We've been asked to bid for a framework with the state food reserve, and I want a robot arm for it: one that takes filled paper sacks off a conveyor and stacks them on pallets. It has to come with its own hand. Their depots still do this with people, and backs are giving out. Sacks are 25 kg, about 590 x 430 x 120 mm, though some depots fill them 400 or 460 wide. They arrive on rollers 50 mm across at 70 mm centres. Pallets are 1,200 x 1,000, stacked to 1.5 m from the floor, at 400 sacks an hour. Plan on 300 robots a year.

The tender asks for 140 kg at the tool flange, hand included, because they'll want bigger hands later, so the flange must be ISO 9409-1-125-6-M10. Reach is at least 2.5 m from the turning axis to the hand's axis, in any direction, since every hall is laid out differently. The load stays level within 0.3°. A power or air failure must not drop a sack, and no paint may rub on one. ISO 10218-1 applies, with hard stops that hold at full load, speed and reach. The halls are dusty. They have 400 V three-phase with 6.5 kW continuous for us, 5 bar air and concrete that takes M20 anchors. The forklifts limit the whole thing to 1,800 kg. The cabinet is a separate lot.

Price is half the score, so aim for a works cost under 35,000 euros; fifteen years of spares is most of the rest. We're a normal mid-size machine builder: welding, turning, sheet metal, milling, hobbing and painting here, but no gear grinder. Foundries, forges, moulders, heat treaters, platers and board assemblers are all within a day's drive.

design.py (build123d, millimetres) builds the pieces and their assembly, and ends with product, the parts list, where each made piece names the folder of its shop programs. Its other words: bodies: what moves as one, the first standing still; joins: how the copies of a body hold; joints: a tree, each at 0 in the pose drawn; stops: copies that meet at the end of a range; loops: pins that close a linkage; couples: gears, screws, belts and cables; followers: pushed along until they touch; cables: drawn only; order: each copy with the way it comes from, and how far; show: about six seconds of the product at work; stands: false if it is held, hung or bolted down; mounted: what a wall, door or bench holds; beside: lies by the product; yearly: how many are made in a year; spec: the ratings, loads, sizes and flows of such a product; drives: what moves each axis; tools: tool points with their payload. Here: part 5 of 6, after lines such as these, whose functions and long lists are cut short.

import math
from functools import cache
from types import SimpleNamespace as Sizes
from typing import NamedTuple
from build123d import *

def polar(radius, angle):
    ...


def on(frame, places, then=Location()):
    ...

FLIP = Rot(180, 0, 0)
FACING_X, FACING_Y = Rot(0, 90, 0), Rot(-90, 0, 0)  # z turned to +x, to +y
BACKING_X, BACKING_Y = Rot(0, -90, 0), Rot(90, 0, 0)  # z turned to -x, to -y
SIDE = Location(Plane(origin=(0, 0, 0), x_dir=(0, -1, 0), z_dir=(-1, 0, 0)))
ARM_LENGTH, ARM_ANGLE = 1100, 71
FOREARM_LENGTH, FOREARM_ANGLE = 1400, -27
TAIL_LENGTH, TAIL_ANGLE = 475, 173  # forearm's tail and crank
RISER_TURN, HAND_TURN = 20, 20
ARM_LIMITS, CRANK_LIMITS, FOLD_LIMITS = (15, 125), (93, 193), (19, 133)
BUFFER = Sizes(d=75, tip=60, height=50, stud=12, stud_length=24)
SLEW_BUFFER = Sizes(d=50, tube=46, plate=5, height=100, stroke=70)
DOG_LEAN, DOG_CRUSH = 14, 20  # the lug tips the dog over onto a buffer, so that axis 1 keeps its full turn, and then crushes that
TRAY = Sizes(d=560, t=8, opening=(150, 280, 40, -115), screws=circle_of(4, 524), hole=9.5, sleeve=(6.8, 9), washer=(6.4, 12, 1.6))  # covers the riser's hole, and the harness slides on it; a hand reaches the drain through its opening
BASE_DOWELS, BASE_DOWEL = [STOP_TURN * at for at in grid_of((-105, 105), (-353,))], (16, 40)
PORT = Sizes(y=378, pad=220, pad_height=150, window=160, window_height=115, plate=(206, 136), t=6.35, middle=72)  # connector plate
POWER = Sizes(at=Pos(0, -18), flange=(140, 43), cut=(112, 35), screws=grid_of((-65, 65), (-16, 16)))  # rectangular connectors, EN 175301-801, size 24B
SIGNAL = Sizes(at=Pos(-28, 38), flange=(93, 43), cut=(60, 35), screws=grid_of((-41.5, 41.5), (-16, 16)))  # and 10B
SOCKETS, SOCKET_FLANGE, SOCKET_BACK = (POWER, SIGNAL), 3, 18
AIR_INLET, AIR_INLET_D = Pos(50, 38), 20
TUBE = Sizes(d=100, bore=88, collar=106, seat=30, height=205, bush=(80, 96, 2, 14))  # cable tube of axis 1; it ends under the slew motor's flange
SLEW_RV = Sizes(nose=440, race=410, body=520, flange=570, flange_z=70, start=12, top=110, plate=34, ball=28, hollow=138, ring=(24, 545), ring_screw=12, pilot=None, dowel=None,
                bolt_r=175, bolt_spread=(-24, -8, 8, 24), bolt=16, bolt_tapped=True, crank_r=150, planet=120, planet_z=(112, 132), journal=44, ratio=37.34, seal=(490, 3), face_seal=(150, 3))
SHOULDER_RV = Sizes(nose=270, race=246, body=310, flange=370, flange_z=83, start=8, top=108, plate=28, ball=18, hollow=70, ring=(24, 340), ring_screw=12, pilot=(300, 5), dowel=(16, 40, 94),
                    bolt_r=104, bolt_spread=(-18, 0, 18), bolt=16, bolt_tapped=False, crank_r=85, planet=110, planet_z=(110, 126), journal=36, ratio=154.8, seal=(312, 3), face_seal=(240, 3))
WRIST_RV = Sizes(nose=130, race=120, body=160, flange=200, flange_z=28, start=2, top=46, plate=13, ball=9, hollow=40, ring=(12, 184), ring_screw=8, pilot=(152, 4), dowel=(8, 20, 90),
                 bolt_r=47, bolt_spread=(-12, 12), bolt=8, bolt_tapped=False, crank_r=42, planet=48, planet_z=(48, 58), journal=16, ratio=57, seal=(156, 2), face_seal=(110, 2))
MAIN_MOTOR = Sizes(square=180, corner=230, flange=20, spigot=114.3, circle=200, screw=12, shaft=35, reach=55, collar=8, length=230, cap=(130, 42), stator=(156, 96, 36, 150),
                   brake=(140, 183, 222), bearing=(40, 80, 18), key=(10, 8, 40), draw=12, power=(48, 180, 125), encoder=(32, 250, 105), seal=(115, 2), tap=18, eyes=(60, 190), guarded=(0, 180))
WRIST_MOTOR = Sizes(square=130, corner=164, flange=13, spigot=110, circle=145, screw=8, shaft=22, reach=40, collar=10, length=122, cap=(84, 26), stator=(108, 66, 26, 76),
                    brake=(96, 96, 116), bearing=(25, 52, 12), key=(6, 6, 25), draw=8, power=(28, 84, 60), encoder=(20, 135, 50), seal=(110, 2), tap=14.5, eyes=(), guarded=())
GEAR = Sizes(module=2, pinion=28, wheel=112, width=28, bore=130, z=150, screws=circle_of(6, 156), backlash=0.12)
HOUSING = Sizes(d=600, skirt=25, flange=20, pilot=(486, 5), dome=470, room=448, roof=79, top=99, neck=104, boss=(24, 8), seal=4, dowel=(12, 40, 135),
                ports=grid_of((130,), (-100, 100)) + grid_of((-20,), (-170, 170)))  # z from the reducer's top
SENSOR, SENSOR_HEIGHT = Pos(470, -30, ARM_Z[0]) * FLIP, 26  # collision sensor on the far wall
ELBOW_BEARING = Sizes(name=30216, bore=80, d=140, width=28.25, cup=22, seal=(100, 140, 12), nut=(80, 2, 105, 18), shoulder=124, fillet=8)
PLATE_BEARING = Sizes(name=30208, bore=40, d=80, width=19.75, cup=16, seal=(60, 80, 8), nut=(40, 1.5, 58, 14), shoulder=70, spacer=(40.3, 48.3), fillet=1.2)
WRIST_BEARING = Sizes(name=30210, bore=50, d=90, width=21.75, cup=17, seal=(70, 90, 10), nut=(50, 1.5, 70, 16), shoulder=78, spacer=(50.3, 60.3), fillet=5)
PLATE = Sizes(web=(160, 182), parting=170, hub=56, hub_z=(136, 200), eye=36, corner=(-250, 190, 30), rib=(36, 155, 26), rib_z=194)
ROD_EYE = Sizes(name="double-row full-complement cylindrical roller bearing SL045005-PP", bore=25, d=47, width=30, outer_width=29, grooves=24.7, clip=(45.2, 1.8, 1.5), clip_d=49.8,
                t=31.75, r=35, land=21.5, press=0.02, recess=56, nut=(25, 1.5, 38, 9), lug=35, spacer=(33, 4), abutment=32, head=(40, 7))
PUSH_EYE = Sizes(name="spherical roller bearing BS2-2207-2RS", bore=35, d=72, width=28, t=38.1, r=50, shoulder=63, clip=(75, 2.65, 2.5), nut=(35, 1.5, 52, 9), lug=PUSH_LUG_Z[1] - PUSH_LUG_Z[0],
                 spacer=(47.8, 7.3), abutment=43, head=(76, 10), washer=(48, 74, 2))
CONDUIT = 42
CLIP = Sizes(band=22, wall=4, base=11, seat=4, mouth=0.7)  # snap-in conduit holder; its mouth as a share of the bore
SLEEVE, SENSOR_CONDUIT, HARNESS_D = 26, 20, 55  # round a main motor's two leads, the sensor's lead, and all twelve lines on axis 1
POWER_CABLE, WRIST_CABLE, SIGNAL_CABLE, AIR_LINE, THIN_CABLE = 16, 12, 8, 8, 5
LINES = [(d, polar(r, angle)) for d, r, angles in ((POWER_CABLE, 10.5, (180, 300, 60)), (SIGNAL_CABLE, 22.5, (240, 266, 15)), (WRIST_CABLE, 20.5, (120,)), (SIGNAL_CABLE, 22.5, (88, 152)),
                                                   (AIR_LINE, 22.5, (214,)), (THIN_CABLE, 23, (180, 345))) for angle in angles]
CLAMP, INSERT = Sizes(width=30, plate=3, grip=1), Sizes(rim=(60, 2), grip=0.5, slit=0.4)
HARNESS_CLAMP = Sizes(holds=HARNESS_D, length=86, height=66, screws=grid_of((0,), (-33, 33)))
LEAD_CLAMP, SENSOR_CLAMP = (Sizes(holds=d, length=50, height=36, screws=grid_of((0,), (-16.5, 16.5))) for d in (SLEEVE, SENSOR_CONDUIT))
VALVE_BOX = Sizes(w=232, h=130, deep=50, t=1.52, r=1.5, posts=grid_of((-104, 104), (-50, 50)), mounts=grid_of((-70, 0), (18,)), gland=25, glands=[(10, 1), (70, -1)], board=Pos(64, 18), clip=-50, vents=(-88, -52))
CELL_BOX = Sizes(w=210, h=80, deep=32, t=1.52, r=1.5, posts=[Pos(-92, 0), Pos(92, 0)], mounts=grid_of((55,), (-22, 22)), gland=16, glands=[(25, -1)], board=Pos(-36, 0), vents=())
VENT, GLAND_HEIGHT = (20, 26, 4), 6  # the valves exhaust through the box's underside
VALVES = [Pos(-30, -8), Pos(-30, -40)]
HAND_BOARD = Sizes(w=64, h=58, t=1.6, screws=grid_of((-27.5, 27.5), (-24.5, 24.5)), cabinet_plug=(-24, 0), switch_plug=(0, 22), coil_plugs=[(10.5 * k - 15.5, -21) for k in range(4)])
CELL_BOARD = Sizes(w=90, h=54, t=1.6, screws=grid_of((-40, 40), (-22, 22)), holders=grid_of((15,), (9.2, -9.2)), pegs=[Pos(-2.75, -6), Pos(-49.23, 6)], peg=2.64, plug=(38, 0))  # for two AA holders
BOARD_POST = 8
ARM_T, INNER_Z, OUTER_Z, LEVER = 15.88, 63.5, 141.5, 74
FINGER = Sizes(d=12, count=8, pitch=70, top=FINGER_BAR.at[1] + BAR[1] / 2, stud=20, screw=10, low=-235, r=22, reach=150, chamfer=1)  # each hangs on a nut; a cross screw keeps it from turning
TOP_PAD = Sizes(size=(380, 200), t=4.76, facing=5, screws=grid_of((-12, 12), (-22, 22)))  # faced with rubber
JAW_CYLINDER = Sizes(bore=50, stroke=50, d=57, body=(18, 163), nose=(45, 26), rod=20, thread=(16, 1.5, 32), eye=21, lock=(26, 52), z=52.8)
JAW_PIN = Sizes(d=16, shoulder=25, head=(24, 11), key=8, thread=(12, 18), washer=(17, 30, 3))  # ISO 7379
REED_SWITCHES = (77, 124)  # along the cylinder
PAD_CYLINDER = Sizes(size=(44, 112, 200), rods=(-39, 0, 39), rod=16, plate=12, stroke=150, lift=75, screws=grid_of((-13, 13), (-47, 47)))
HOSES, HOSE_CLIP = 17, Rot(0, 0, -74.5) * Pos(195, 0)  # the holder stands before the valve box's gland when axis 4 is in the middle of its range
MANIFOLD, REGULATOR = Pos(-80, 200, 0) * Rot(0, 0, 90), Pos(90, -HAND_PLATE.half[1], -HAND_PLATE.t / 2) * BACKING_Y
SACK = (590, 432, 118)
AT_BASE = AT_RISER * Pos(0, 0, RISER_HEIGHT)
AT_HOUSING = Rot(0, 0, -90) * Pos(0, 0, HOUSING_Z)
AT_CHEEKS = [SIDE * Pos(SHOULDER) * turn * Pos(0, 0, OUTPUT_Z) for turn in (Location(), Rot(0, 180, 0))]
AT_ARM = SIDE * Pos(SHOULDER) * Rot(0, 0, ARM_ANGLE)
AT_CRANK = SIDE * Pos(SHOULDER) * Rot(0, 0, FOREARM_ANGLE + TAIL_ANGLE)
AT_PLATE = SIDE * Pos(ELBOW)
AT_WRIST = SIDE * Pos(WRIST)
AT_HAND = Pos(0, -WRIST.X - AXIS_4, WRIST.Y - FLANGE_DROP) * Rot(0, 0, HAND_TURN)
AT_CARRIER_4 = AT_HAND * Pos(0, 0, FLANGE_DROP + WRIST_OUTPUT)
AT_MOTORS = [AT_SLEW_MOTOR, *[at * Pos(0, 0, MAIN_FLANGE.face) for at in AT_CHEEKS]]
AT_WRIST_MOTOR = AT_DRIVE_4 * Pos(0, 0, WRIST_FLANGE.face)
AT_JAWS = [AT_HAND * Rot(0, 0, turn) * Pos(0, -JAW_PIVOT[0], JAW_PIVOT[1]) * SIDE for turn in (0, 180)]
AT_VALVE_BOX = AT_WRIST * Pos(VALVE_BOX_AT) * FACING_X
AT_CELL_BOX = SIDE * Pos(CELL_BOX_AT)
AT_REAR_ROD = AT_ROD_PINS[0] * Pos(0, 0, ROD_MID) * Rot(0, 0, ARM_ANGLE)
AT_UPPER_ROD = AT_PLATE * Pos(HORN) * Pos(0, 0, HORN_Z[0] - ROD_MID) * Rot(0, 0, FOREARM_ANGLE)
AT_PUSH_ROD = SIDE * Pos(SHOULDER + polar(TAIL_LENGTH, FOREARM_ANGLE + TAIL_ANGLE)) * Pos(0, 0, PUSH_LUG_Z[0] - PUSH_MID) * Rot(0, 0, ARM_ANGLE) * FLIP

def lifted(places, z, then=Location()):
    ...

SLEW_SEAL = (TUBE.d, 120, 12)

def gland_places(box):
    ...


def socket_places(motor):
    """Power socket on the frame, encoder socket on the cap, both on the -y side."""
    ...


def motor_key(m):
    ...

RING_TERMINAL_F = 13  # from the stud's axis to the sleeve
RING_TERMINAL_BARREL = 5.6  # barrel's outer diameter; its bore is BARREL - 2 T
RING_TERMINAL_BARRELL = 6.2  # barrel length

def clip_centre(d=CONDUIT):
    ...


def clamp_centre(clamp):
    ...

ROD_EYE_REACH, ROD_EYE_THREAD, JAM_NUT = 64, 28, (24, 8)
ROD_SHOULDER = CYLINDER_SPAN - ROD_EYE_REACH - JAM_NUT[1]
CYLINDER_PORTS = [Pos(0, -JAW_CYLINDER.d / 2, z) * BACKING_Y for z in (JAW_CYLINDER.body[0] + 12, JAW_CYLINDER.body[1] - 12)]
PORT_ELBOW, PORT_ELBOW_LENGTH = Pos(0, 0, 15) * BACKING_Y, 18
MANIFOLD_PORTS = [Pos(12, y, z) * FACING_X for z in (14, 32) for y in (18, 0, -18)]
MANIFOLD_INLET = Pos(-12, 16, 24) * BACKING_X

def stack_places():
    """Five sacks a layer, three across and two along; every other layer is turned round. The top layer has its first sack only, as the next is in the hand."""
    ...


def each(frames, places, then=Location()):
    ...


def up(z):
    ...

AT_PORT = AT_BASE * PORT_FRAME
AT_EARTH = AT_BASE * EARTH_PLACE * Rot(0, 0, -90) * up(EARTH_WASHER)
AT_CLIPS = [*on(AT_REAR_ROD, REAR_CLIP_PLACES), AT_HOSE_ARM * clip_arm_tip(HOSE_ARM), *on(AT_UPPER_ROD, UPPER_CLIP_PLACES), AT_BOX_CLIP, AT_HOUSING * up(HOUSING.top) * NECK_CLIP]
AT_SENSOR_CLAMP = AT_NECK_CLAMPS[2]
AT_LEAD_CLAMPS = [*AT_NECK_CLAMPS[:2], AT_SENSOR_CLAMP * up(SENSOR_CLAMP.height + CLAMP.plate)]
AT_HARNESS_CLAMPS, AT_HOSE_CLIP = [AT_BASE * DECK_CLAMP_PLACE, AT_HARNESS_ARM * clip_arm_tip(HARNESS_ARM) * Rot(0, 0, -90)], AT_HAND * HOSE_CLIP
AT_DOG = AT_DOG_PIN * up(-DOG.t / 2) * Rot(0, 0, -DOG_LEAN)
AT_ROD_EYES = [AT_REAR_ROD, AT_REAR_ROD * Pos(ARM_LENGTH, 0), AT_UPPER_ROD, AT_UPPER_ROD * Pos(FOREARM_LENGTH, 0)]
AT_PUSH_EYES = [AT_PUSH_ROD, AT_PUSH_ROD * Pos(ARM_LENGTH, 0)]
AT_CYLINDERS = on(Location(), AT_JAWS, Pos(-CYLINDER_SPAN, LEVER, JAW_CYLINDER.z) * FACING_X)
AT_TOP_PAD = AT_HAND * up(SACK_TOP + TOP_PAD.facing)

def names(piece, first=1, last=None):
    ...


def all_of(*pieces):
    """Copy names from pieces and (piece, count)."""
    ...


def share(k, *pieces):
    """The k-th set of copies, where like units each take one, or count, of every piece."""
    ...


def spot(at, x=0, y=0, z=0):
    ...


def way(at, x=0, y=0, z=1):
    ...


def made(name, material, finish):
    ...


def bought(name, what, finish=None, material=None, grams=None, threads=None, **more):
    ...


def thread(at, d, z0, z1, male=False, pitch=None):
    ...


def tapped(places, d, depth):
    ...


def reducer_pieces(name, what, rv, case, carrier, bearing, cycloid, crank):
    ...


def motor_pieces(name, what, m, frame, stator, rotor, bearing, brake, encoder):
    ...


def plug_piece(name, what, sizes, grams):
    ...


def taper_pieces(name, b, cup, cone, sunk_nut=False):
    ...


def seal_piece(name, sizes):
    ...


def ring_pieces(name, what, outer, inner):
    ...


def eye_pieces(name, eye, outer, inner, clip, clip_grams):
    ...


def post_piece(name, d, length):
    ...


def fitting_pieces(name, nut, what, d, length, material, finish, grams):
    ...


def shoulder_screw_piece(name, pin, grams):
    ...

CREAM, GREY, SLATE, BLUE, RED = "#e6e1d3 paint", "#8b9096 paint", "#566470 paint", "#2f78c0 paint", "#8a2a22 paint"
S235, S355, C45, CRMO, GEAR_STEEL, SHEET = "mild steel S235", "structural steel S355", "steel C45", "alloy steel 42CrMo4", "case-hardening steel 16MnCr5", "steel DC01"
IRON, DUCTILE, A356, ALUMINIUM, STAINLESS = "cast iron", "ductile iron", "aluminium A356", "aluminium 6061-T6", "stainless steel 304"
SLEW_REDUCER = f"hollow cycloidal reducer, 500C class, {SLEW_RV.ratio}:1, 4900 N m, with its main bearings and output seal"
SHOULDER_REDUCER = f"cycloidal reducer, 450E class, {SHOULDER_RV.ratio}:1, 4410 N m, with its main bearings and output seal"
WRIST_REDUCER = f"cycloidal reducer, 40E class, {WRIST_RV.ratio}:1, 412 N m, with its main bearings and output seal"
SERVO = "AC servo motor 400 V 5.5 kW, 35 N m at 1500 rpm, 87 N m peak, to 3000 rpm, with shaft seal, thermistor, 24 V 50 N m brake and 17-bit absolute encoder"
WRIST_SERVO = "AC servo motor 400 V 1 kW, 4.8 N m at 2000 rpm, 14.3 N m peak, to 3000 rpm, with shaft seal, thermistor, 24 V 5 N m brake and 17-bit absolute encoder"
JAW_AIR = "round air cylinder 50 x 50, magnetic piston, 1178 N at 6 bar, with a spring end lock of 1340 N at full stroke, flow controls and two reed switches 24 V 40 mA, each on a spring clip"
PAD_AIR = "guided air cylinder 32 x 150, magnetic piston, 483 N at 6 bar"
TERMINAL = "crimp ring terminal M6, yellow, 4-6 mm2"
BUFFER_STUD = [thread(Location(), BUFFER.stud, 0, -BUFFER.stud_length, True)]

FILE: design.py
# Cap screws are class 12.9 and tightened by torque, those in or on aluminium only as class 8.8: M12 to 40 kN, M10 to 27, M8 to 17
# All screws but the earth screw are set with medium thread locker, which is no join of its own here
SCREWS = {"ISO4762 M20x55": ["Base screw"], "ISO4762 M16x55": ["Deck screw"], "ISO4762 M16x45": ["Bridge screw"], "ISO4762 M16x130": ["Carrier screw"], "ISO4762 M12x80": ["Turret screw"], "ISO4762 M12x65": ["Ring screw"],
          "ISO4762 M12x45": ["Elbow shaft screw"], "ISO4762 M12x35": ["Servo screw", "Fork screw"], "ISO4762 M12x25": ["Pinion screw", "Fork lug screw", "Cylinder post screw"],
          "ISO4762 M10x40": ["Wrist shaft screw"], "ISO4762 M10x35": ["Tool screw", "Clamp screw"], "ISO4762 M8x80": ["Beam screw"], "ISO4762 M8x60": ["Wrist carrier screw"], "ISO4762 M8x50": ["Wrist ring screw"],
          "ISO4762 M8x45": ["Gear screw"], "ISO4762 M8x25": ["Wrist servo screw"], "ISO4762 M8x20": ["Conduit arm screw", "Cell stay screw", "Wrist pinion screw"], "ISO4762 M8x16": ["Jaw screw", "Harness arm screw"],
          "ISO4762 M6x90": ["Stack screw"], "ISO4762 M6x80": ["Harness clamp screw"], "ISO4762 M6x50": ["Lead clamp screw"], "ISO7380 M6x20": ["Tray screw"],
          "ISO4762 M6x30": ["Finger bar screw"], "ISO4762 M6x25": ["Pad bar screw"], "ISO4762 M6x20": ["Pad cylinder screw", "Tie screw", "End stop screw"], "ISO4762 M6x12": ["Clip screw", "Finger screw", "Earth screw", "Plug guard screw"], "ISO4762 M5x25": ["Manifold screw"],
          "ISO4762 M4x12": ["Regulator screw"], "ISO4762 M3x25": ["Valve screw"], "ISO7380 M8x16": ["Hub cover screw", "Guard screw"], "ISO7380 M6x16": ["Base ring screw", "Side pad screw", "Connector plate screw", "Strap screw"],
          "ISO7380 M6x8": ["Cell box screw", "Valve box screw"], "ISO7380 M4x20": ["Elbow cap screw", "Wrist cap screw"], "ISO7380 M4x8": ["Socket screw", "Post screw", "Cover screw"],
          "ISO7380 M3x6": ["Rating plate screw"], "ISO7380 M3x5": ["Board post screw", "Board screw"], "ISO10642 M5x16": ["Top pad screw"], "ISO4026 M12x10": ["Arm plug"]}
MADE = [(S235, GREY, ["Riser plate", "Riser leg", "Side rail", "Front foot", "Rear foot"]), (S235, RED, ["Fork bracket", "Fork tie", "Fork lug"]), (IRON, CREAM, ["Base", "Slew housing", "Turret"]),
        (DUCTILE, CREAM, ["Lower arm", "Crank", "Elbow plate"]), (A356, CREAM, ["Forearm", "Wrist housing"]), (S355, CREAM, ["Push rod", "Rear rod", "Upper rod", "Stop dog", "Dog bridge"]),
        (S235, CREAM, ["Base ring", "Connector plate", "Hub cover", "Cell stay", "Motor flange"]), (SHEET, CREAM, ["Cell chassis", "Cell cover"]), (SHEET, SLATE, ["Valve chassis", "Valve cover"]),
        (S235, SLATE, ["Box strap"]), (S235, "zinc steel", ["Conduit arm", "Harness arm"]), (S235, "black paint", ["Motor guard"]), (SHEET, "black paint", ["Plug guard"]), (GEAR_STEEL, "steel", ["Centre gear", "Slew pinion"]),
        (CRMO, "blackened steel", ["Elbow shaft", "Wrist shaft", "Rod pin", "Dog pin"]), (CRMO, BLUE, ["Push pin"]), (C45, "blackened steel", ["Cable tube", "Elbow sleeve", "Elbow collar", "Wrist collar", "Rod spacer", "Push spacer", "Centring boss"]),
        (C45, "steel", ["Plate spacer", "Wrist spacer"]), ("aluminium 5052-H32", "dark grey paint", ["Rating plate"]), ("rubber NBR", "black rubber", ["Pad facing"]), ("PP", "black plastic", ["Harness tray"]),
        (C45, "zinc steel", ["Jaw shaft", "Cylinder post"]), (C45, CREAM, ["Tool flange"]), (ALUMINIUM, CREAM, ["Elbow cap"]), (ALUMINIUM, "#5b9bd8 paint", ["Wrist cap"]),
        (ALUMINIUM, "aluminium", ["Wrist motor flange", "Hand rail", "Finger bar", "Top pad"]), (ALUMINIUM, BLUE, ["Hand plate", "Hand beam", "Tie bar", "Pad bar"]),
        (S235, BLUE, ["Clamp plate"]), (S355, BLUE, ["Jaw cheek", "Swing arm", "Pad arm", "Drive arm"]), (STAINLESS, "stainless steel", ["Finger", "Side pad", "End stop"]), ("FR4", "green plastic", ["Hand board", "Cell board"])]
pieces = dict([
    *[made(name, material, finish) for material, finish, group in MADE for name in group],
    *[bought(name, what, "blackened steel") for what, group in SCREWS.items() for name in group],
    bought("Valve nut", "ISO4032 M3"), bought("Clip nut", "ISO4032 M6"), bought("Finger nut", "ISO4032 M12"), bought("Hand dowel", "ISO2338 10x24"),
    *[bought(f"{name} dowel", "ISO2338 {}x{}".format(*dowel)) for name, dowel in (("Base", BASE_DOWEL), ("Turret", HOUSING.dowel))],
    *[bought(f"{name} dowel", "diamond locating pin {} x {}, hardened and ground, shank r6".format(*rv.dowel), "ground steel", "bearing steel 100Cr6", grams) for name, rv, grams in (("Hub", SHOULDER_RV, 49), ("Flange", WRIST_RV, 6))],
    bought("Rod eye nut", "ISO4035 M16x1.5"), bought("Pin washer", "ISO7089 M16"), bought("Tray washer", "ISO7089 M6"),
    *[bought(f"{name} O ring", "ORING {}x{}".format(*seal)) for name, seal in (("Deck", SLEW_RV.face_seal), ("Slew", SLEW_RV.seal), ("Hub", SHOULDER_RV.face_seal), ("Shoulder", SHOULDER_RV.seal),
                                                                               ("Servo", MAIN_MOTOR.seal), ("Flange", WRIST_RV.face_seal), ("Wrist", WRIST_RV.seal), ("Wrist servo", WRIST_MOTOR.seal))],
    *reducer_pieces("Slew", SLEW_REDUCER, SLEW_RV, 58000, 62000, 7500, 14000, 3100),
    bought("Slew reducer sun", SLEW_REDUCER, "ground steel", "alloy steel", 5300, tapped(lifted(GEAR.screws, GEAR.z), 8, 20)), bought("Slew reducer sun bearing", SLEW_REDUCER, "chrome", "bearing steel", 700),
    *reducer_pieces("Shoulder", SHOULDER_REDUCER, SHOULDER_RV, 18500, 23500, 2300, 6300, 2100), bought("Shoulder reducer input gear", SHOULDER_REDUCER, "ground steel", "alloy steel", 670),
    *reducer_pieces("Wrist", WRIST_REDUCER, WRIST_RV, 3300, 2600, 300, 600, 220), bought("Wrist reducer input gear", WRIST_REDUCER, "ground steel", "alloy steel", 150),
    *motor_pieces("Servo", SERVO, MAIN_MOTOR, 7000, 13500, 8500, 370, 3300, 250), *motor_pieces("Wrist servo", WRIST_SERVO, WRIST_MOTOR, 1700, 2500, 1500, 110, 800, 150),
    plug_piece("Power plug", "keyed round plug M40, four pins 70 A 630 V and four for brake and thermistor", MAIN_MOTOR.power, 320), plug_piece("Encoder plug", "keyed round plug, size 14, 10 pins, 3 A", MAIN_MOTOR.encoder, 70),
    plug_piece("Wrist power plug", "keyed round plug, size 14, 8 pins, 13 A 500 V: phases and earth, and four for brake and thermistor", WRIST_MOTOR.power, 60), plug_piece("Wrist encoder plug", "keyed round plug, size 10, 10 pins, 3 A", WRIST_MOTOR.encoder, 30),
    bought("Servo key", "parallel key DIN6885 A 10 x 8 x 40, steel C45", "steel", "steel C45", 24), bought("Wrist servo key", "parallel key DIN6885 A 6 x 6 x 25, steel C45", "steel", "steel C45", 7),
    bought("Jaw key", "parallel key DIN6885 A 6 x 6 x 14, steel C45", "steel", "steel C45", 4), bought("Lever key", "parallel key DIN6885 A 8 x 7 x 20, steel C45", "steel", "steel C45", 8),
    bought("Pinion washer", "washer ISO 7094 13.5 x 44 x 4", "zinc steel", "steel", 43), bought("Wrist pinion washer", "washer ISO 7094 9 x 28 x 3", "zinc steel", "steel", 13),
    bought("Jaw washer", "large washer 8.4 x 30 x 1.5", "zinc steel", "steel", 8), bought("Grease ring", f"grease-retaining ring for a {ELBOW_BEARING.name}, sheet steel", "zinc steel", "steel", 40),
    bought("Earth terminal", TERMINAL, "tin", "copper, tinned", 1.87), bought("Earth sleeve", TERMINAL, "yellow plastic", "pvc", 0.19), bought("Earth washer", "serrated lock washer DIN 6798 A 6.4", "zinc steel", "spring steel", 0.4),
    *taper_pieces("Elbow", ELBOW_BEARING, 540, 1100), *taper_pieces("Plate", PLATE_BEARING, 140, 280, True), *taper_pieces("Wrist", WRIST_BEARING, 178, 362, True),
    *ring_pieces("Crank", "sealed ball bearing 6020-2RS, 100 x 150 x 24", 600, 650), *eye_pieces("Rod", ROD_EYE, 90, 150, "shaft circlip (snap ring) SW", 4),
    *eye_pieces("Push", PUSH_EYE, 225, 295, "bore circlip DIN 472", 14), seal_piece("Tube seal", SLEW_SEAL),
    bought("Push washer", "thrust washer {} x {} x {}, steel-backed PTFE".format(*PUSH_EYE.washer), "dark grey paint", "steel", 37),
    bought("Tube bush", f"edge bush for a {TUBE.bore} bore, with rounded mouth", "black plastic", "PA6", 18),
    bought("Grease nipple", "straight grease nipple with M10 x 1 stud", "zinc steel", "steel", 7, [thread(Location(), 10, 0, -5.5, True, 1)]),
    bought("Port plug", "screw plug DIN908 M10x1, steel, hexagon socket 5, with sealing coat", "zinc steel", "steel", 7, [thread(Location(), 10, 0, -8, True, 1)]),
    bought("Flange plug", "taper plug DIN906 M10x1, steel, hexagon socket 5", "zinc steel", "steel", 4, [thread(Location(), 10, 0, -8, True, 1)]),
    bought("Hub plug", "taper plug DIN906 M12x1.5, steel, hexagon socket 6", "zinc steel", "steel", 6, [thread(Location(), 12, 0, -10, True, 1.5)]),
    bought("Tray sleeve", f"compression limiter for M6, a steel sleeve {TRAY.sleeve[0]} x {TRAY.sleeve[1]} x {TRAY.t}", "zinc steel", "steel", 1.7),
    bought("Core plug", "snap-in hole plug 70", "#e6e1d3 plastic", "PA6", 16),
    bought("Crush buffer", f"one-time crush buffer {BUFFER.d} x {BUFFER.height}, a steady 90 kN, 1260 J at 14 mm, stud M{BUFFER.stud}", "black paint", "steel", 360, BUFFER_STUD),
    bought("Slew buffer", f"one-time crush buffer {SLEW_BUFFER.d} x {SLEW_BUFFER.height}, a steady 80 kN, 5600 J at {SLEW_BUFFER.stroke} mm, stud M{BUFFER.stud}", "zinc steel", "steel", 420, BUFFER_STUD),
    *[bought(f"{name} clip", f"snap-in conduit holder {d} mm, for one M6 screw", "black plastic", "PA6", round(0.43 * d)) for name, d in (("Conduit", CONDUIT), ("Hand", HOSES))],
    bought("Clip cover", f"snap-on safety cover for a {CONDUIT} mm conduit holder", "black plastic", "PA6", 3),
    *[bought(f"{name} clamp half", f"half of a clamp body DIN 3015-1, size {size}, bore {clamp.holds - CLAMP.grip}", "black plastic", "PP", grams)
      for name, clamp, size, grams in (("Harness", HARNESS_CLAMP, 6, 40), ("Lead", LEAD_CLAMP, 3, 15), ("Sensor", SENSOR_CLAMP, 3, 17))],
    *[bought(f"{name} clamp cover", f"cover plate DIN 3015-1, size {size}", "zinc steel", "steel", grams) for name, size, grams in (("Harness", 6, 59), ("Lead", 3, 33))],
    bought("Harness insert", f"slit multi-hole cable insert {HARNESS_D} x {CLAMP.width}, for twelve lines of {THIN_CABLE} to {POWER_CABLE} mm", "black rubber", "rubber NBR", 60),
    bought("Base socket", "keyed rectangular bulkhead socket, size 24B, 30 contacts, earth on the frame: four modules of two 70 A and one of one 70 A and four 16 A contacts, 400 V, and one of seventeen 10 A contacts",
           "dark grey paint", "aluminium", 520),
    bought("Signal socket", "keyed rectangular bulkhead socket, size 10B, 42 contacts of 10 A", "dark grey paint", "aluminium", 210),
    *fitting_pieces("Air inlet", "Air inlet nut", "lockable 3/2 shut-off and dump valve with silencer, bulkhead, for 8 mm tube, 10 bar", AIR_INLET_D, 22, "aluminium", "aluminium", 150),
    *fitting_pieces("Valve box gland", "Valve gland nut", "cable gland with multi-hole insert", VALVE_BOX.gland, 8, "PA6", "black plastic", 14),
    *fitting_pieces("Cell box gland", "Cell gland nut", "cable gland", CELL_BOX.gland, 8, "PA6", "black plastic", 6),
    bought("Shock sensor", "collision sensor 24 V 20 mA, 50 g, stud M12", "stainless steel", "stainless steel", 80, [thread(Location(), 12, 0, -10, True)]),
    post_piece("Valve box post", 4, VALVE_BOX.deep - 2 * VALVE_BOX.t), post_piece("Cell box post", 4, CELL_BOX.deep - 2 * CELL_BOX.t), post_piece("Board post", 3, BOARD_POST),
    bought("Solenoid valve", "pneumatic solenoid valve 5/2, 24 V DC 1.5 W, two coils, with silencers and push-in ports for 8 and 6 mm tube", "aluminium", "aluminium", 150),
    bought("Air manifold", "multi-coupling block, four air lines 6 mm to six outlets, 10 bar, and four switch inputs 24 V", "dark grey plastic", "PBT and brass", 90),
    bought("Pad regulator", "miniature air regulator 0.5 to 7 bar with gauge and back-flow valve", "aluminium", "aluminium", 210),
    bought("Jaw cylinder body", JAW_AIR, "stainless steel", "stainless steel 304 and aluminium", 1100),
    bought("Jaw cylinder rod", JAW_AIR, "chrome", "stainless steel", 400, [thread(up(ROD_SHOULDER - 4), JAW_CYLINDER.thread[0], 0, JAW_CYLINDER.thread[2], True, JAW_CYLINDER.thread[1])]),
    bought("Rod eye", "piston rod eye M16 x 1.5, bore 16, ISO 8139", "zinc steel", "steel", 210, [thread(up(-ROD_EYE_REACH), JAW_CYLINDER.thread[0], 0, ROD_EYE_THREAD, pitch=JAW_CYLINDER.thread[1])]),
    bought("Reed switch", JAW_AIR, "black plastic", "PA6", 6),
    bought("Pad cylinder body", PAD_AIR, "dark grey paint", "aluminium", 2150, tapped(PAD_CYLINDER.screws, 6, 16)),
    bought("Pad cylinder slide", PAD_AIR, "chrome", "steel", 1270, tapped(lifted(TOP_PAD.screws, PAD_CYLINDER.plate), 5, PAD_CYLINDER.plate)),
    bought("Jaw bush", "flanged plain bush 25 x 28 x 11, flange 35, plastic", "dark grey plastic", "PA6", 3),
    shoulder_screw_piece("Anchor pin", JAW_PIN, 90), shoulder_screw_piece("Lever pin", JAW_PIN, 90),
    bought("Held sack", "filled paper sack, 25 kg", "#cfa572 paint", "paper", 25000, prop=True), bought("Sack", "filled paper sack, 25 kg", "#cfa572 paint", "paper", 25000, prop=True),
    bought("Pallet", "wooden pallet", "#6b4326 paint", "pine", 20000, prop=True),
])

SERVO_FIXED = ("Servo frame", "Servo stator", ("Servo bearing", 2), "Servo brake", "Servo encoder")
SERVO_TURNING = ("Servo rotor", "Servo key", "Pinion washer", "Pinion screw")
WRIST_SERVO_FIXED = all_of("Wrist servo frame", "Wrist servo stator", ("Wrist servo bearing", 2), "Wrist servo brake", "Wrist servo encoder")
CARRIER = ("Shoulder reducer carrier", ("Shoulder reducer disc", 2), ("Shoulder reducer crankshaft", 3))
CASE = ("Shoulder reducer case", ("Shoulder reducer main bearing", 2))
WRIST_CARRIER = all_of("Wrist reducer carrier", ("Wrist reducer disc", 2), ("Wrist reducer crankshaft", 3))
WRIST_CASE = all_of("Wrist reducer case", ("Wrist reducer main bearing", 2))
ROD_PIN = ("Rod pin", "Rod spacer", "Rod bearing inner ring", "Rod pin nut")
PUSH_PIN = ("Push pin", "Push spacer", "Push washer", "Push bearing inner ring", "Push pin nut")
ROD_EYES = (("Rod bearing outer ring", 2), ("Rod circlip", 4))
HOLDER = ("Conduit clip", "Clip screw", "Clip cover")
BOARD_PARTS = (("Board post", 4), ("Board post screw", 4), ("Board screw", 4))
JAW = ("Jaw shaft", ("Jaw key", 2), ("Lever key", 2), "Drive arm", "Pad arm", "Pad bar", ("Pad bar screw", 4), "Side pad", ("Side pad screw", 2), ("Swing arm", 2), ("Jaw washer", 2), ("Jaw screw", 2), "Finger bar",
       ("Finger bar screw", 4), ("End stop", 2), ("End stop screw", 4), ("Finger", FINGER.count), ("Finger screw", FINGER.count), ("Finger nut", FINGER.count), "Lever pin", "Pin washer")
JAW_NAMES = ("near jaw", "far jaw")
bodies = {
    "base": ["Base-1"],
    "stop dog": ["Stop dog-1"],
    "turret": [*all_of("Turret", "Slew housing", "Slew reducer case", ("Slew reducer main bearing", 2), "Tube seal", ("Turret screw", 24), "Crush buffer", ("Servo screw", 12), ("Power plug", 3), ("Encoder plug", 3),
                       ("Shoulder O ring", 2), ("Motor flange", 2), ("Ring screw", 48), ("Grease nipple", 3), "Slew O ring", ("Servo O ring", 3), ("Lead clamp half", 6),
                       ("Sensor clamp half", 2), ("Lead clamp cover", 4), ("Lead clamp screw", 4), ("Stack screw", 2),
                       "Turret dowel", "Harness arm", ("Harness arm screw", 2), ("Motor guard", 2), ("Guard screw", 4), ("Plug guard", 2), ("Plug guard screw", 4),
                       "Rating plate", ("Rating plate screw", 4), "Cell stay", ("Cell stay screw", 2), "Cell chassis", "Cell cover", ("Cell box screw", 2),
                       "Cell box gland", "Cell gland nut", ("Cell box post", 2), "Cell board"), *names("Post screw", 5, 6), *names("Cover screw", 5, 6), *share(1, *BOARD_PARTS),
               *[name for k in range(3) for name in share(k, *SERVO_FIXED)], *share(0, *CASE), *share(1, *CASE), *share(0, *ROD_PIN),
               *names("Port plug", 2, 6), *names("Crush buffer", 5, 8), *share(6, *HOLDER), *share(1, ("Harness clamp half", 2), "Harness insert", "Harness clamp cover", ("Harness clamp screw", 2))],
    "centre gear": all_of("Centre gear", "Slew reducer sun", ("Gear screw", 6)),
    "slew rotor": [*share(0, *SERVO_TURNING), "Slew pinion-1"],
    "shoulder rotor": [*share(1, *SERVO_TURNING), "Shoulder reducer input gear-1"],
    "crank rotor": [*share(2, *SERVO_TURNING), "Shoulder reducer input gear-2"],
    "lower arm": [*all_of("Lower arm", "Hub cover", ("Hub cover screw", 5), ("Arm plug", 4), "Shock sensor", "Crank bearing outer ring", ("Elbow bearing cup", 2), ("Elbow seal", 2), ("Grease ring", 2)),
                  *share(0, *CARRIER, ("Carrier screw", 9), "Hub O ring", "Hub dowel", "Hub plug"), *names("Crush buffer", 3, 4)],
    "crank": [*all_of("Crank", "Crank bearing inner ring"), *share(1, *CARRIER, ("Carrier screw", 9), "Hub O ring", "Hub dowel", "Hub plug"), *share(0, *PUSH_PIN), "Crush buffer-2"],
    "push rod": all_of("Push rod", ("Push bearing outer ring", 2), ("Push circlip", 2)),
    "forearm": [*all_of("Forearm", "Core plug", "Elbow shaft", ("Elbow shaft screw", 8), ("Elbow bearing cone", 2), "Elbow sleeve", "Elbow nut", ("Plate bearing cone", 2), "Plate spacer", "Plate nut", "Wrist shaft",
                        ("Wrist shaft screw", 6), ("Wrist bearing cone", 2), "Wrist spacer", "Wrist nut", "Elbow collar", "Wrist collar"), *share(1, *PUSH_PIN)],
    "elbow plate": [*all_of("Elbow plate", ("Plate bearing cup", 2), "Plate seal", "Elbow cap", ("Elbow cap screw", 2), "Conduit arm", ("Conduit arm screw", 2)), *share(1, *ROD_PIN), *share(2, *ROD_PIN), *share(2, *HOLDER)],
    "rear rod": ["Rear rod-1", *share(0, *ROD_EYES), *share(0, *HOLDER), *share(1, *HOLDER)],
    "upper rod": ["Upper rod-1", *share(1, *ROD_EYES), *share(3, *HOLDER), *share(4, *HOLDER)],
    "wrist": [*all_of("Wrist housing", ("Wrist bearing cup", 2), "Wrist seal", "Wrist cap", ("Wrist cap screw", 2), "Wrist O ring", "Wrist servo O ring", "Wrist motor flange", ("Wrist ring screw", 12), ("Wrist servo screw", 4), "Wrist power plug", "Wrist encoder plug",
                      "Box strap", ("Strap screw", 4), "Valve chassis", "Valve cover", ("Valve box screw", 2), ("Valve box gland", 2), ("Valve gland nut", 2), ("Valve box post", 4), ("Solenoid valve", 2), ("Valve screw", 4), ("Valve nut", 4),
                      "Hand board", ("Post screw", 4), ("Cover screw", 4)), *share(0, *BOARD_PARTS), *WRIST_CASE, *WRIST_SERVO_FIXED, *share(3, *ROD_PIN), *share(5, *HOLDER), "Clip nut-1", "Grease nipple-4"],
    "wrist rotor": all_of("Wrist servo rotor", "Wrist servo key", "Wrist pinion washer", "Wrist pinion screw", "Wrist reducer input gear"),
    "hand": [*all_of("Tool flange", "Flange O ring", "Flange plug", "Flange dowel", ("Wrist carrier screw", 6), "Hand plate", "Centring boss", "Hand dowel", ("Tool screw", 6), ("Hand beam", 2), ("Hand rail", 2), ("Beam screw", 6), "Pad cylinder body",
                     ("Pad cylinder screw", 4), "Air manifold", ("Manifold screw", 2), "Pad regulator", ("Regulator screw", 2), ("Jaw cheek", 4), ("Clamp plate", 4), ("Clamp screw", 8), ("Tie bar", 2), ("Tie screw", 8),
                     ("Jaw bush", 4), ("Cylinder post", 2), ("Cylinder post screw", 2), ("Anchor pin", 2), "Hand clip", "Held sack"), "Clip screw-8", *names("Pin washer", 3, 4), *WRIST_CARRIER],
    "top pad": all_of("Pad cylinder slide", "Top pad", "Pad facing", ("Top pad screw", 4)),
    **{jaw: share(k, *JAW) for k, jaw in enumerate(JAW_NAMES)},
    **{f"{jaw} cylinder": share(k, "Jaw cylinder body", ("Reed switch", 2)) for k, jaw in enumerate(JAW_NAMES)},
    **{f"{jaw} piston": share(k, "Jaw cylinder rod", "Rod eye", "Rod eye nut") for k, jaw in enumerate(JAW_NAMES)},
}


def joined(how, *pairs):
    return [[a, b, how] for ones, others in pairs for a, b in zip(ones, others * len(ones) if len(others) == 1 else others)]


LEGS = names("Riser leg", 1, 4)
joins = [
    *joined("weld", (LEGS, ["Riser plate-1"]), (LEGS, ["Front foot-1", "Rear foot-1", "Front foot-2", "Rear foot-2"]), (LEGS, ["Side rail-1", "Side rail-1", "Side rail-2", "Side rail-2"]),
            (names("Fork tie", 1, 2), names("Fork bracket", 1, 2)), (names("Fork lug", 1, 2), names("Fork bracket", 1, 2))),  # MIG fillets
    *joined("press", (["Cable tube-1"], ["Base-1"]), (names("Tube bush", 1, 2), ["Cable tube-1"]), (all_of("Tube seal", "Turret dowel"), ["Slew housing-1"]), (names("Base dowel", 1, 2), ["Riser plate-1"]),
            (all_of("Hub dowel", ("Elbow bearing cup", 2), ("Elbow seal", 2)), ["Lower arm-1"]), (["Crank bearing inner ring-1", "Hub dowel-2"], ["Crank-1"]), (["Flange dowel-1"], ["Tool flange-1"]),
            (all_of(("Plate bearing cup", 2), "Plate seal"), ["Elbow plate-1"]), (all_of(("Wrist bearing cup", 2), "Wrist seal"), ["Wrist housing-1"]),
            (names("Rod pin", 1, 4), ["Turret-1", "Elbow plate-1", "Elbow plate-1", "Wrist housing-1"]), (names("Push pin", 1, 2), ["Crank-1", "Forearm-1"]),
            (names("Rod bearing outer ring", 1, 4), ["Rear rod-1", "Rear rod-1", "Upper rod-1", "Upper rod-1"]), (names("Push bearing outer ring", 1, 2), ["Push rod-1"]),
            (["Dog pin-1"], ["Base-1"]), (all_of("Centring boss", "Hand dowel"), ["Hand plate-1"]), (names("Jaw bush", 1, 4), names("Jaw cheek", 1, 4))),
    *joined("rests", (names("Sack", 1, 5), ["Pallet-1"])),
    *[[f"Sack-{k + 1}", f"Sack-{n + 1}", "rests"] for k, upper in enumerate(stack_places()) for n, lower in enumerate(stack_places()) if k // 5 == n // 5 + 1 and (upper.position - lower.position).length < SACK[1]],
    *joined("snap", (["Core plug-1"], ["Forearm-1"]), (names("Clip cover", 1, len(AT_CLIPS)), names("Conduit clip", 1, len(AT_CLIPS)))),
    *joined("glue", (["Pad facing-1"], ["Top pad-1"])),
    *joined("clamp", (names("Reed switch", 1, 2), ["Jaw cylinder body-1"]), (names("Reed switch", 3, 4), ["Jaw cylinder body-2"])),
]


def hinge(name, on_body, moves, at, span=None):
    return {"name": name, "type": "hinge", "on": on_body, "moves": moves, "at": spot(at), "axis": way(at), **({"range": span} if span else {})}


def from_pose(limits, drawn_at):
    return [limit - drawn_at for limit in limits]

CRANK_ANGLE, DOG_SWING = FOREARM_ANGLE + TAIL_ANGLE, 2 * DOG_LEAN
# The controller also keeps the elbow inside its range, so that no parallelogram folds flat. The flange then travels 1,800 in radius and 2,670 in height.
joints = [
    hinge("slew", "base", "turret", AT_HOUSING, from_pose((-180, 180), -RISER_TURN)), hinge("stop dog", "base", "stop dog", AT_DOG, [0, DOG_SWING]),
    hinge("shoulder", "turret", "lower arm", AT_ARM, from_pose(ARM_LIMITS, ARM_ANGLE)),
    hinge("forearm drive", "turret", "crank", AT_CRANK, from_pose(CRANK_LIMITS, CRANK_ANGLE)),
    hinge("elbow", "lower arm", "forearm", AT_PLATE, from_pose(FOLD_LIMITS, CRANK_ANGLE - ARM_ANGLE)), hinge("push rod", "crank", "push rod", AT_PUSH_ROD, [-58, 58]),
    hinge("rear rod", "turret", "rear rod", AT_REAR_ROD, [-58, 58]), hinge("elbow plate", "forearm", "elbow plate", AT_PLATE * up(PLATE.parting), [-58, 58]),
    hinge("upper rod", "elbow plate", "upper rod", AT_UPPER_ROD, [-58, 58]), hinge("wrist pitch", "forearm", "wrist", AT_WRIST, [-58, 58]),
    hinge("wrist turn", "wrist", "hand", AT_CARRIER_4, [-220 - HAND_TURN, 220 - HAND_TURN]),
    hinge("centre gear", "turret", "centre gear", AT_HOUSING), hinge("slew rotor", "turret", "slew rotor", AT_MOTORS[0]), hinge("shoulder rotor", "turret", "shoulder rotor", AT_MOTORS[1]),
    hinge("crank rotor", "turret", "crank rotor", AT_MOTORS[2]), hinge("wrist rotor", "wrist", "wrist rotor", AT_WRIST_MOTOR),
    # The sack ends the pad's way down, with half of the stroke left for thinner sacks.
    {"name": "top pad", "type": "slide", "on": "hand", "moves": "top pad", "at": spot(AT_TOP_PAD), "axis": way(AT_HAND), "range": [0, PAD_CYLINDER.lift]},
    *[joint for jaw, at, cylinder in zip(JAW_NAMES, AT_JAWS, AT_CYLINDERS) for joint in (
        hinge(jaw, "hand", jaw, at, [0, 44]), hinge(f"{jaw} cylinder", "hand", f"{jaw} cylinder", cylinder * FACING_X, [-6, 6]),
        {"name": f"{jaw} piston", "type": "slide", "on": f"{jaw} cylinder", "moves": f"{jaw} piston", "at": spot(cylinder, z=JAW_CYLINDER.body[1]), "axis": way(cylinder), "range": [-JAW_CYLINDER.stroke, 0]})],
]
stops = [{"joint": "stop dog", "at": at, "between": ["Stop dog-1", buffer]} for at, buffer in ((0, "Slew buffer-1"), (DOG_SWING, "Slew buffer-2"))]
followers = [{"joint": "stop dog", "between": ["Stop dog-1", "Slew housing-1"], "pushed": True}]
loops = [{"between": pair, "at": spot(at), "axis": way(at)} for pair, at in (
    (["push rod", "forearm"], AT_PUSH_EYES[1]), (["rear rod", "elbow plate"], AT_ROD_EYES[1]), (["upper rod", "wrist"], AT_ROD_EYES[3]),
    *[([f"{jaw} piston", jaw], at * Pos(0, LEVER, JAW_CYLINDER.z)) for jaw, at in zip(JAW_NAMES, AT_JAWS)])]
couples = [
    {"follows": "centre gear", "drive": "slew", "ratio": -SLEW_RV.ratio, "between": ["Slew reducer sun-1", "Slew reducer carrier-1"], "unit": True},
    {"follows": "slew rotor", "drive": "centre gear", "ratio": -GEAR.wheel / GEAR.pinion, "between": ["Slew pinion-1", "Centre gear-1"]},
    {"follows": "shoulder rotor", "drive": "shoulder", "ratio": SHOULDER_RV.ratio, "between": ["Shoulder reducer input gear-1", "Shoulder reducer crankshaft-1"], "unit": True},
    {"follows": "crank rotor", "drive": "forearm drive", "ratio": -SHOULDER_RV.ratio, "between": ["Shoulder reducer input gear-2", "Shoulder reducer crankshaft-4"], "unit": True},
    {"follows": "wrist rotor", "drive": "wrist turn", "ratio": WRIST_RV.ratio, "between": ["Wrist reducer input gear-1", "Wrist reducer crankshaft-1"], "unit": True},
]


def servo_drive(joint, by, torques, ratio, speed):
    """Motor torques through gearing that passes on 80 %."""
    return {"joint": joint, "by": by, "rated": round(0.8 * torques[0] * ratio), "peak": round(0.8 * torques[1] * ratio), "speed": speed, "brake": True}


drives = [
    servo_drive("slew", share(0, "Servo stator", "Servo rotor"), (35, 87), SLEW_RV.ratio * GEAR.wheel / GEAR.pinion, 120),
    servo_drive("shoulder", share(1, "Servo stator", "Servo rotor"), (35, 87), SHOULDER_RV.ratio, 100),
    servo_drive("forearm drive", share(2, "Servo stator", "Servo rotor"), (35, 87), SHOULDER_RV.ratio, 110),
    servo_drive("wrist turn", all_of("Wrist servo stator", "Wrist servo rotor"), (4.8, 14.3), WRIST_RV.ratio, 280),
    *[{"joint": f"{jaw} piston", "by": share(k, "Jaw cylinder body", "Jaw cylinder rod"), "rated": 820, "peak": 980, "speed": 250} for k, jaw in enumerate(JAW_NAMES)],  # opening and closing, at 5 bar
    {"joint": "top pad", "by": all_of("Pad cylinder body", "Pad cylinder slide"), "rated": 300, "peak": 400, "speed": 300},
]


def via(body, at, point=(0, 0, 0), heading=(0, 0, 1)):
    return [body, spot(at, *point), way(at, *heading)]


def cable(d, *through, finish="black rubber"):
    return {"d": d, "finish": finish, "through": list(through)}


IN = (0, 0, -1)
# The harness is clamped under the deck, lies in a curl on its tray and rises on the axis to its second clamp: the metre between the two takes the half turn of axis 1. Each place has its x along the harness.
CURL_R, CURL_Z = 85, TRAY.t + HARNESS_D / 2
CURL = [Pos(x, y, CURL_Z) * Rot(0, 0, angle) * FLIP for x, y, angle in ((2 * CURL_R, -CURL_R, -90), (CURL_R, -2 * CURL_R, 180), (0, -CURL_R, 90))]
RISE = up(CURL_Z + CURL_R) * Rot(0, 0, 90) * FLIP * FACING_X
HARNESS_ENDS = each(AT_HARNESS_CLAMPS, [clamp_centre(HARNESS_CLAMP) * Pos(x, 0) for x in (-CLAMP.width / 2, CLAMP.width / 2)])
HARNESS = [*[("base", at) for at in (*HARNESS_ENDS[:2], *on(AT_BASE, [*CURL, RISE]))], *[("turret", at) for at in HARNESS_ENDS[2:]]]


def at_socket(at, x=0, y=0):
    return via("base", AT_PORT * at, (x, y, PORT.t - SOCKET_BACK), IN)


def along(places, y=0, z=0):
    return [via(body, at, (0, y, z), (1, 0, 0)) for body, at in places]


def harness_line(k, start, *onward, **look):
    d, place = LINES[k]
    return cable(d, start, *along(HARNESS, place.X, place.Y), *onward, **look)


NEAR_LEADS, FAR_LEADS, SLEW_LEADS, SENSOR_START = each([*AT_LEAD_CLAMPS, AT_SENSOR_CLAMP], [clamp_centre(LEAD_CLAMP)])


def window(holder, across=0, above=0):
    """Through a clamp on the slew housing, which takes the pull off the plugs, towards the neck's window before it."""
    return [via("turret", holder, (x, across, above), (1, 0, 0)) for x in (-18, 30)]


def arch(point, heading):
    """Over from the harness's upper clamp towards a window of the neck: a front one, or a rear one round the slew motor."""
    return via("turret", SIDE, point, heading)


def to_motor(holder, side, across, plug):
    """From a front window, in a hanging loop, to a shoulder motor; side is 1 on the near side."""
    return [*window(holder, side * across), via("turret", SIDE, (200 + across, 770, side * 410), (0.45, 0.4, side * 0.8)), plug]


def to_slew_motor(across):
    """From the far rear window round the back of the neck."""
    return [*window(SLEW_LEADS, across), via("turret", SIDE, (-290, 780, across - 275), (-1, 0.2, 0.3))]


def plug_ends(body, at, motor):
    return [via(body, at * place, (0, 0, plug[2]), IN) for place, plug in zip(socket_places(motor), (motor.power, motor.encoder))]


def bow(body, point, heading):
    """A place between two holders, in side view, with its x along the conduit."""
    x = Vector(heading)
    return body, SIDE * Location(Plane(point, x_dir=x, z_dir=x.cross(Vector(0, 0, 1).cross(x))))


HELD = list(zip(("rear rod", "rear rod", "elbow plate", "upper rod", "upper rod", "wrist", "turret"), each(AT_CLIPS, [clip_centre()])))
# Across each pivot it bows out, longer than the farthest that its two holders part: at the elbow 618 against 558.
CONDUIT_WAY = [bow("turret", (-175, 805, 310), (-0.6, 1, 0.7)), bow("turret", (-300, 1180, 265), (-0.2, 0.7, 0.1)), *HELD[:2],
               bow("rear rod", (235, 2230, 270), (0.4, 0.8, 0.2)), bow("elbow plate", (405, 2385, 255), (0.9, 0.2, 0)), HELD[2], bow("upper rod", (850, 2310, 290), (1.1, -0.4, -0.6)), HELD[3],
               bow("upper rod", (1285, 2075, 235), (0.8, -0.5, 0)), HELD[4], bow("wrist", (2080, 1705, 275), (1, -0.55, -0.15)), HELD[5]]


def conduit_way(dy=0, dz=0):
    """From the neck along both levelling rods to the top of the valve box."""
    return [*window(HELD[-1][1], -dy, -dz), *along(CONDUIT_WAY, dy, dz)]


SLEW_PLUGS, NEAR_PLUGS, FAR_PLUGS = (plug_ends("turret", at, MAIN_MOTOR) for at in AT_MOTORS)
WRIST_PLUGS = plug_ends("wrist", AT_WRIST_MOTOR, WRIST_MOTOR)
TOP_GLAND, HAND_GLAND = (AT_VALVE_BOX * at for at in gland_places(VALVE_BOX))
AT_MANIFOLD, AT_REGULATOR = AT_HAND * MANIFOLD, AT_HAND * REGULATOR
OUTLETS = [via("hand", AT_MANIFOLD * at, (0, 0, 20)) for at in MANIFOLD_PORTS]
PAD_INLETS = [via("hand", AT_HAND, (0, hand * PAD_CYLINDER.size[1] / 2, z), (0, -hand, 0)) for hand, z in ((-1, -50), (1, -190))]
SENSOR_WAY = [*window(SENSOR_START), *[via("turret", SIDE, point, heading) for point, heading in (
    ((-65, 850, -365), (0.5, 0.7, -0.5)), ((50, 1050, -470), (0.4, 1, -0.25)), ((135, 1240, -480), (0.4, 0.9, 0.35)), ((205, 1420, -345), (0.35, 0.7, 0.6)), ((300, 1545, -235), (0.6, 0.4, 0.6)))],
              via("lower arm", AT_ARM * SENSOR, (0, 0, SENSOR_HEIGHT), IN)]


def on_board(plug, heading=(0, 0, 1)):
    return via("wrist", AT_VALVE_BOX * VALVE_BOX.board, (*plug, 18), heading)


def on_valve(k, x, heading=(0, 0, 1)):
    return via("wrist", AT_VALVE_BOX * VALVES[k], (x, 0, VALVE_BOX.t + 18), heading)


def coil_lead(plug, k, x):
    """From the hand board, flat under the cover, to one end of a valve."""
    flat = [via("wrist", AT_VALVE_BOX * at, point, (-1, 0, 0)) for at, point in ((VALVE_BOX.board, (plug[0] - 10, plug[1] - 4, 30)), (VALVES[k], (x + 10, 4, 30)))]
    return cable(3, on_board(plug), *flat, on_valve(k, x, IN))


def to_hand_gland(x, y):
    return via("wrist", HAND_GLAND, (x, y, -10))


def on_hand(point, heading):
    return via("hand", AT_HAND, point, heading)


def along_hand(k):
    """From the manifold along the near side of the hand, under the plate, to the other end."""
    return [on_hand((-150 - 7 * k, 265 + 7 * k, 14), (-1, -0.6, -0.5)), on_hand((-180 - 7 * k, 120, -45), (0, -1, -0.2)), on_hand((-178 - 7 * k, -150, -60), (0, -1, 0)), on_hand((-60, -265 - 7 * k, -42), (1, -0.1, 0.1))]


def to_cylinder(k, port):
    """Under the tie bar and along a jaw cylinder, into the elbow of one of its ports."""
    at, lane = AT_CYLINDERS[k], (CYLINDER_PORTS[port] * PORT_ELBOW).position + Vector(14 * port, 0)
    return [*[via("hand", at, (lane.X, lane.Y, z)) for z in (-65, 50)[:port + 1]], via(f"{JAW_NAMES[k]} cylinder", at * CYLINDER_PORTS[port] * PORT_ELBOW, (0, 0, PORT_ELBOW_LENGTH), IN)]


# Supply rails, all from the cabinet through the two sockets on the base. The cabinet has the main breaker, and each drive its overload trip and the input for its motor's thermistor.
#   3 x 400 V AC, 6.5 kVA: four servo drives. Axes 1 to 3, 21 A rated and 52 A peak, on nine 70 A contacts and torsion cable 4G6 + brake pair + thermistor pair (30 A, bunched);
#   axis 4, 2.9 A and 8.5 A, on three 16 A contacts and 4G1.5 + brake pair + thermistor pair.
#   Thermistors: each on its own shielded pair, two pins of its motor's plug and two 10 A contacts of the power socket; with the brakes they take 16 of those 17.
#   Protective earth: the green-yellow core of each motor cable, to its frame, and a 6 mm2 wire from the power socket to the base's own screw.
#   24 V DC, 3 A: the four spring-applied brakes, each on the brake output of its drive and two 10 A contacts. The stop circuit takes this rail and the drives' torque away.
#   5 V DC, 0.15 A for each encoder, from its drive, over a shielded serial cable; 3.6 V from the fused cell board, joined to these cables in the signal socket, keeps the count when the power is off.
#   24 V DC, 1 A: the hand board, which fuses it for four valve coils (62 mA each, cabinet outputs) and four reed switches (cabinet inputs); the collision sensor, 20 mA, on a stop input.
#   Air, 5 bar: lockable dump valve, two 5/2 valves that stay set without power, coupling block, two jaw cylinders and, through the regulator, the pad cylinder.
#   Shutting the dump valve vents the whole hand. Each jaw cylinder's end lock drops in when its jaw is shut and holds without air; the air that opens the jaw, or a pull on its knob, lifts it.
cables = [
    harness_line(0, at_socket(POWER.at, -26), arch((32, 820, 21), (0.9, 0.5, 0.3)), arch((108, 808, 51), (0.7, -0.8, 0.4)), *to_motor(NEAR_LEADS, 1, -4, NEAR_PLUGS[0])),
    harness_line(1, at_socket(POWER.at, -4), arch((36, 815, -7), (0.9, 0.6, -0.1)), arch((109, 816, -37), (0.5, -0.4, -0.4)), *to_motor(FAR_LEADS, -1, -4, FAR_PLUGS[0])),
    harness_line(2, at_socket(POWER.at, 18), arch((-15, 812, -30), (-0.2, 0.5, -0.7)), arch((-37, 815, -89), (-0.4, -0.6, -1)), *to_slew_motor(4),
                 via("turret", SIDE, (-440, 840, -70), (0, 0.6, 0.8)), SLEW_PLUGS[0]),
    harness_line(3, at_socket(SIGNAL.at, -22, 8), arch((122, 783, 88), (0.8, -0.6, 0.5)), *to_motor(NEAR_LEADS, 1, 8, NEAR_PLUGS[1])),
    harness_line(4, at_socket(SIGNAL.at, -8, 8), arch((119, 794, -40), (1, -0.5, -0.4)), *to_motor(FAR_LEADS, -1, 8, FAR_PLUGS[1])),
    harness_line(5, at_socket(SIGNAL.at, 6, 8), arch((-17, 806, -79), (-0.1, 0, -1)), *to_slew_motor(-8), via("turret", SIDE, (-420, 900, -70), (0, 0.6, 0.8)), SLEW_PLUGS[1]),
    cable(HARNESS_D, *along(HARNESS[1:-1])),  # a braided sleeve round all twelve lines, from clamp to clamp
    *[cable(SLEEVE, *to_motor(holder, side, 0, via("turret", at * socket_places(MAIN_MOTOR)[0], (0, 15, MAIN_MOTOR.power[2] + 45), IN)))  # each holds a main motor's two leads
      for holder, side, at in zip((NEAR_LEADS, FAR_LEADS), (1, -1), AT_MOTORS[1:])], cable(SLEEVE, *to_slew_motor(0)),
    cable(5, at_socket(POWER.at, -48), via("base", AT_EARTH, (RING_TERMINAL_F + RING_TERMINAL_BARRELL - 1, 0, RING_TERMINAL_BARREL / 2), (-1, 0, 0)), finish="#9ab827 plastic"),
    cable(CONDUIT, *conduit_way()),  # a corrugated conduit that holds the next four; its ribs aren't drawn
    harness_line(6, at_socket(POWER.at, 42), arch((-37, 816, 53), (-0.4, 0.1, 0.8)), *conduit_way(6, 6)[:-2], via("wrist", AT_WRIST, (190, 140, 225), (0.7, -0.7, 0)), WRIST_PLUGS[0]),
    harness_line(7, at_socket(SIGNAL.at, -22, -8), arch((-44, 827, 58), (-0.1, 0.2, 0.9)), *conduit_way(6, -6)[:-2], via("wrist", AT_WRIST, (190, 160, 200), (0.9, -0.3, -0.3)), WRIST_PLUGS[1]),
    harness_line(8, at_socket(SIGNAL.at, -8, -8), arch((-16, 785, 26), (-0.4, 0.8, 0.6)), *conduit_way(-6, 6), via("wrist", TOP_GLAND, (0, 5, 0), IN), on_board(HAND_BOARD.cabinet_plug, IN)),
    harness_line(9, at_socket(AIR_INLET), arch((-61, 787, 110), (-1, -1, 1)), *conduit_way(-6, -6), via("wrist", TOP_GLAND, (0, -5, 0), IN), via("wrist", AT_VALVE_BOX * VALVES[0], (25, 13.5, 11), (0, -1, 0)),
                 finish="blue plastic"),
    harness_line(10, at_socket(SIGNAL.at, 6, -8), via("turret", SIDE, (-36, 850, 60), (0, 1, 0.6)), via("turret", SIDE, (-75, 1000, 132), (-0.1, 1, 0.1)), via("turret", SIDE, (-60, 1240, 138), (0, 1, 0)),
                 via("turret", AT_CELL_BOX * gland_places(CELL_BOX)[0], (0, 0, 10), IN), via("turret", AT_CELL_BOX * CELL_BOX.board, (*CELL_BOARD.plug, 20), (-1, 0, -0.3))),
    cable(SENSOR_CONDUIT, *SENSOR_WAY, finish="grey plastic"),  # holds the next one
    harness_line(11, at_socket(SIGNAL.at, 20), arch((-42, 770, -101), (-0.3, -0.5, -0.8)), *SENSOR_WAY),
    *[coil_lead(plug, k // 2, (50, -50)[k % 2]) for k, plug in enumerate(HAND_BOARD.coil_plugs)],
    cable(6, on_valve(0, 24), on_valve(1, 24, IN), finish="blue plastic"),
    *[cable(6, on_valve(k // 2, (8, -8)[k % 2]), via("wrist", AT_VALVE_BOX, (50, -22 - 7 * k, 38), (1, -0.3, 0)), to_hand_gland(*tuple(polar(5.5, 90 * k + 45))[:2])) for k in range(4)],
    cable(5, on_board(HAND_BOARD.switch_plug), via("wrist", AT_VALVE_BOX, (72, 0, 40), (0, -1, 0)), to_hand_gland(0, 0)),
    # Four hoses and the switch cable in one wrap. A free loop of 520 lies on the hand plate; at either end of axis 4, 450 of it are drawn round the tool flange.
    cable(HOSES, to_hand_gland(0, 0), via("wrist", HAND_GLAND, (0, 0, GLAND_HEIGHT)), on_hand((-65, -155, 9), (-1, -0.05, 0)), on_hand((-165, -98, 10), (-0.1, 1, 0)), on_hand((-108, -42, 10), (1, -0.1, 0)),
          on_hand((-20, -92, 10), (1, -0.35, 0)), *[via("hand", AT_HOSE_CLIP * clip_centre(HOSES), (x, 0, 0), (1, 0, 0)) for x in (-CLIP.band / 2, CLIP.band / 2)],
          on_hand((0, -275, 22), (-1, 0, -0.1)), on_hand((-205, -130, -22), (-0.25, 1, -0.1)), on_hand((-180, 60, -8), (0.6, 1, 0.3)), via("hand", AT_MANIFOLD * MANIFOLD_INLET, (0, 0, 8), IN)),
    *[cable(6, OUTLETS[k], on_hand((-100 + 12 * k, 310, -10), (-0.1, 1, -0.8)), on_hand((-100 + 7 * k, 345 - 7 * k, -90), (0.2, 0, -1)), *to_cylinder(0, k)) for k in range(2)],
    *[cable(6, OUTLETS[3 + k], *along_hand(k), on_hand((110, -335 - 7 * k, -95), (0, 0, -1)), *to_cylinder(1, k)) for k in range(2)],
    cable(6, OUTLETS[5], *along_hand(2), via("hand", AT_REGULATOR, (-20, 0, 31), (1, 0, 0))),
    cable(6, via("hand", AT_REGULATOR, (20, 0, 31), (1, 0, 0)), on_hand((150, -225, -22), (0, 1, -0.4)), on_hand((110, -190, -42), (-1, 0.3, -0.1)), PAD_INLETS[0]),
    cable(6, OUTLETS[2], on_hand((-40, 270, -15), (0.4, 0, -1)), on_hand((-10, 190, -45), (0.1, -1, -0.1)), on_hand((0, 105, -130), (0, -0.1, -1)), PAD_INLETS[1]),
    *[cable(3, via("hand", AT_MANIFOLD, (8 * k - 4, -29, 26 + 8 * n), (0, -1, 0)), on_hand((-10 + 5 * n + 10 * k, 238, -5), (0.1, 0, -1)), on_hand((5 * n + 10 * k, 180, -30), (0, -1, -0.1)),
            on_hand((-46 + 92 * k, 100 - 50 * k, -62 - 4 * n), (0, -1, 0)), via(f"{jaw} cylinder", at, (0, JAW_CYLINDER.bore / 2 + 10, z), (0, -1, 0)))
      for k, (jaw, at) in enumerate(zip(JAW_NAMES, AT_CYLINDERS)) for n, z in enumerate(REED_SWITCHES)],
]


def put(what, at=None, travel=0, heading=(0, 0, 1)):
    step = {"put": names(what) if isinstance(what, str) else what}
    return {**step, "from": way(at, *heading), "travel": travel} if at else step


def put_by(what, at, *moves):
    return {"put": what, "path": [[round(v, 3) for v in (at * Pos(move)).position - at.position] for move in moves]}


def group(name, steps, at=None, travel=0, heading=(0, 0, 1)):
    return [{"group": name, "steps": steps}, put([f"@{name}"], at, travel, heading)]


def each_put(piece, places, travel, first=1, heading=(0, 0, 1)):
    """Copies of a piece that come in along the z of their places; those that come the same way share a step."""
    steps = {}
    for k, at in enumerate(places, first):
        steps.setdefault(tuple(round(v, 3) for v in way(at, *heading)), put([], at, travel, heading))["put"].append(f"{piece}-{k}")
    return list(steps.values())


UP, DOWN, NEAR, FAR = Location(), FLIP, SIDE, SIDE * FLIP


def servo_steps(k, pinion):
    at = AT_MOTORS[k]
    motor = [put(share(k, *SERVO_FIXED, "Servo rotor")), put(share(k, "Servo key"), at * motor_key(MAIN_MOTOR), 10), put([pinion], at * FLIP, 60), put(share(k, "Pinion washer"), at * FLIP, 10),
             put(share(k, "Pinion screw"), at * FLIP, 30)]
    return [put(share(k, "Servo O ring"), at, 340 if k == 0 else 10), *group(f"servo {k + 1}", motor, at, 340 if k == 0 else 90), put(share(k, ("Servo screw", 4)), at, 45), put(share(k, "Power plug", "Encoder plug"), at * BACKING_Y, 20)]


def shoulder_steps(k):
    at = AT_CHEEKS[k]
    reducer = [put(share(k, *CASE, *CARRIER)), put(share(k, "Hub O ring"), at * FLIP, 10)]
    return [*group(f"shoulder reducer {k + 1}", reducer, at, 150), put(share(k, ("Carrier screw", 9)), at, 140), put(share(k, "Shoulder O ring"), at, 40), put(share(k, "Motor flange"), at, 50),
            put(share(k, ("Ring screw", 24)), at, 80), put(share(k + 1, "Grease nipple", "Port plug"), at, 15), *servo_steps(k + 1, f"Shoulder reducer input gear-{k + 1}"),
            put(share(k, "Motor guard"), UP, 10), put(share(k, ("Guard screw", 2)), UP, 20), put(share(k, "Plug guard"), DOWN, 10), put(share(k, ("Plug guard screw", 2)), DOWN, 15)]


def taper_step(name, k, at, travel):
    return put(share(k, f"{name} bearing cup", f"{name} bearing cone"), at, travel)


def rod_steps(rod_name, eye, k, at, travel, side, clip_sides=(UP, DOWN)):
    """A rod gets its two bearings and circlips on the bench."""
    rings = [put(share(n, f"{eye} bearing outer ring", f"{eye} bearing inner ring"), at, 40) for n in (2 * k, 2 * k + 1)]
    clips = 2 * on(at, clip_sides)
    return group(rod_name.lower(), [put(rod_name), *rings, *each_put(f"{eye} circlip", clips, 15, k * len(clips) + 1)], side, travel)


def box_steps(name, at, box, first_post, k):
    posts, back = len(box.posts), at * FLIP
    return [put(f"{name} chassis"), put(all_of((f"{name} box post", posts)), at, 60), put(names("Post screw", first_post, first_post + posts - 1), back, 12),
            put(share(k, ("Board post", 4)), at, 50), put(share(k, ("Board post screw", 4)), back, 10), *each_put(f"{name} box gland", on(at, gland_places(box)), 15),
            *each_put(f"{name} gland nut", on(at, gland_places(box), FLIP), 10)]
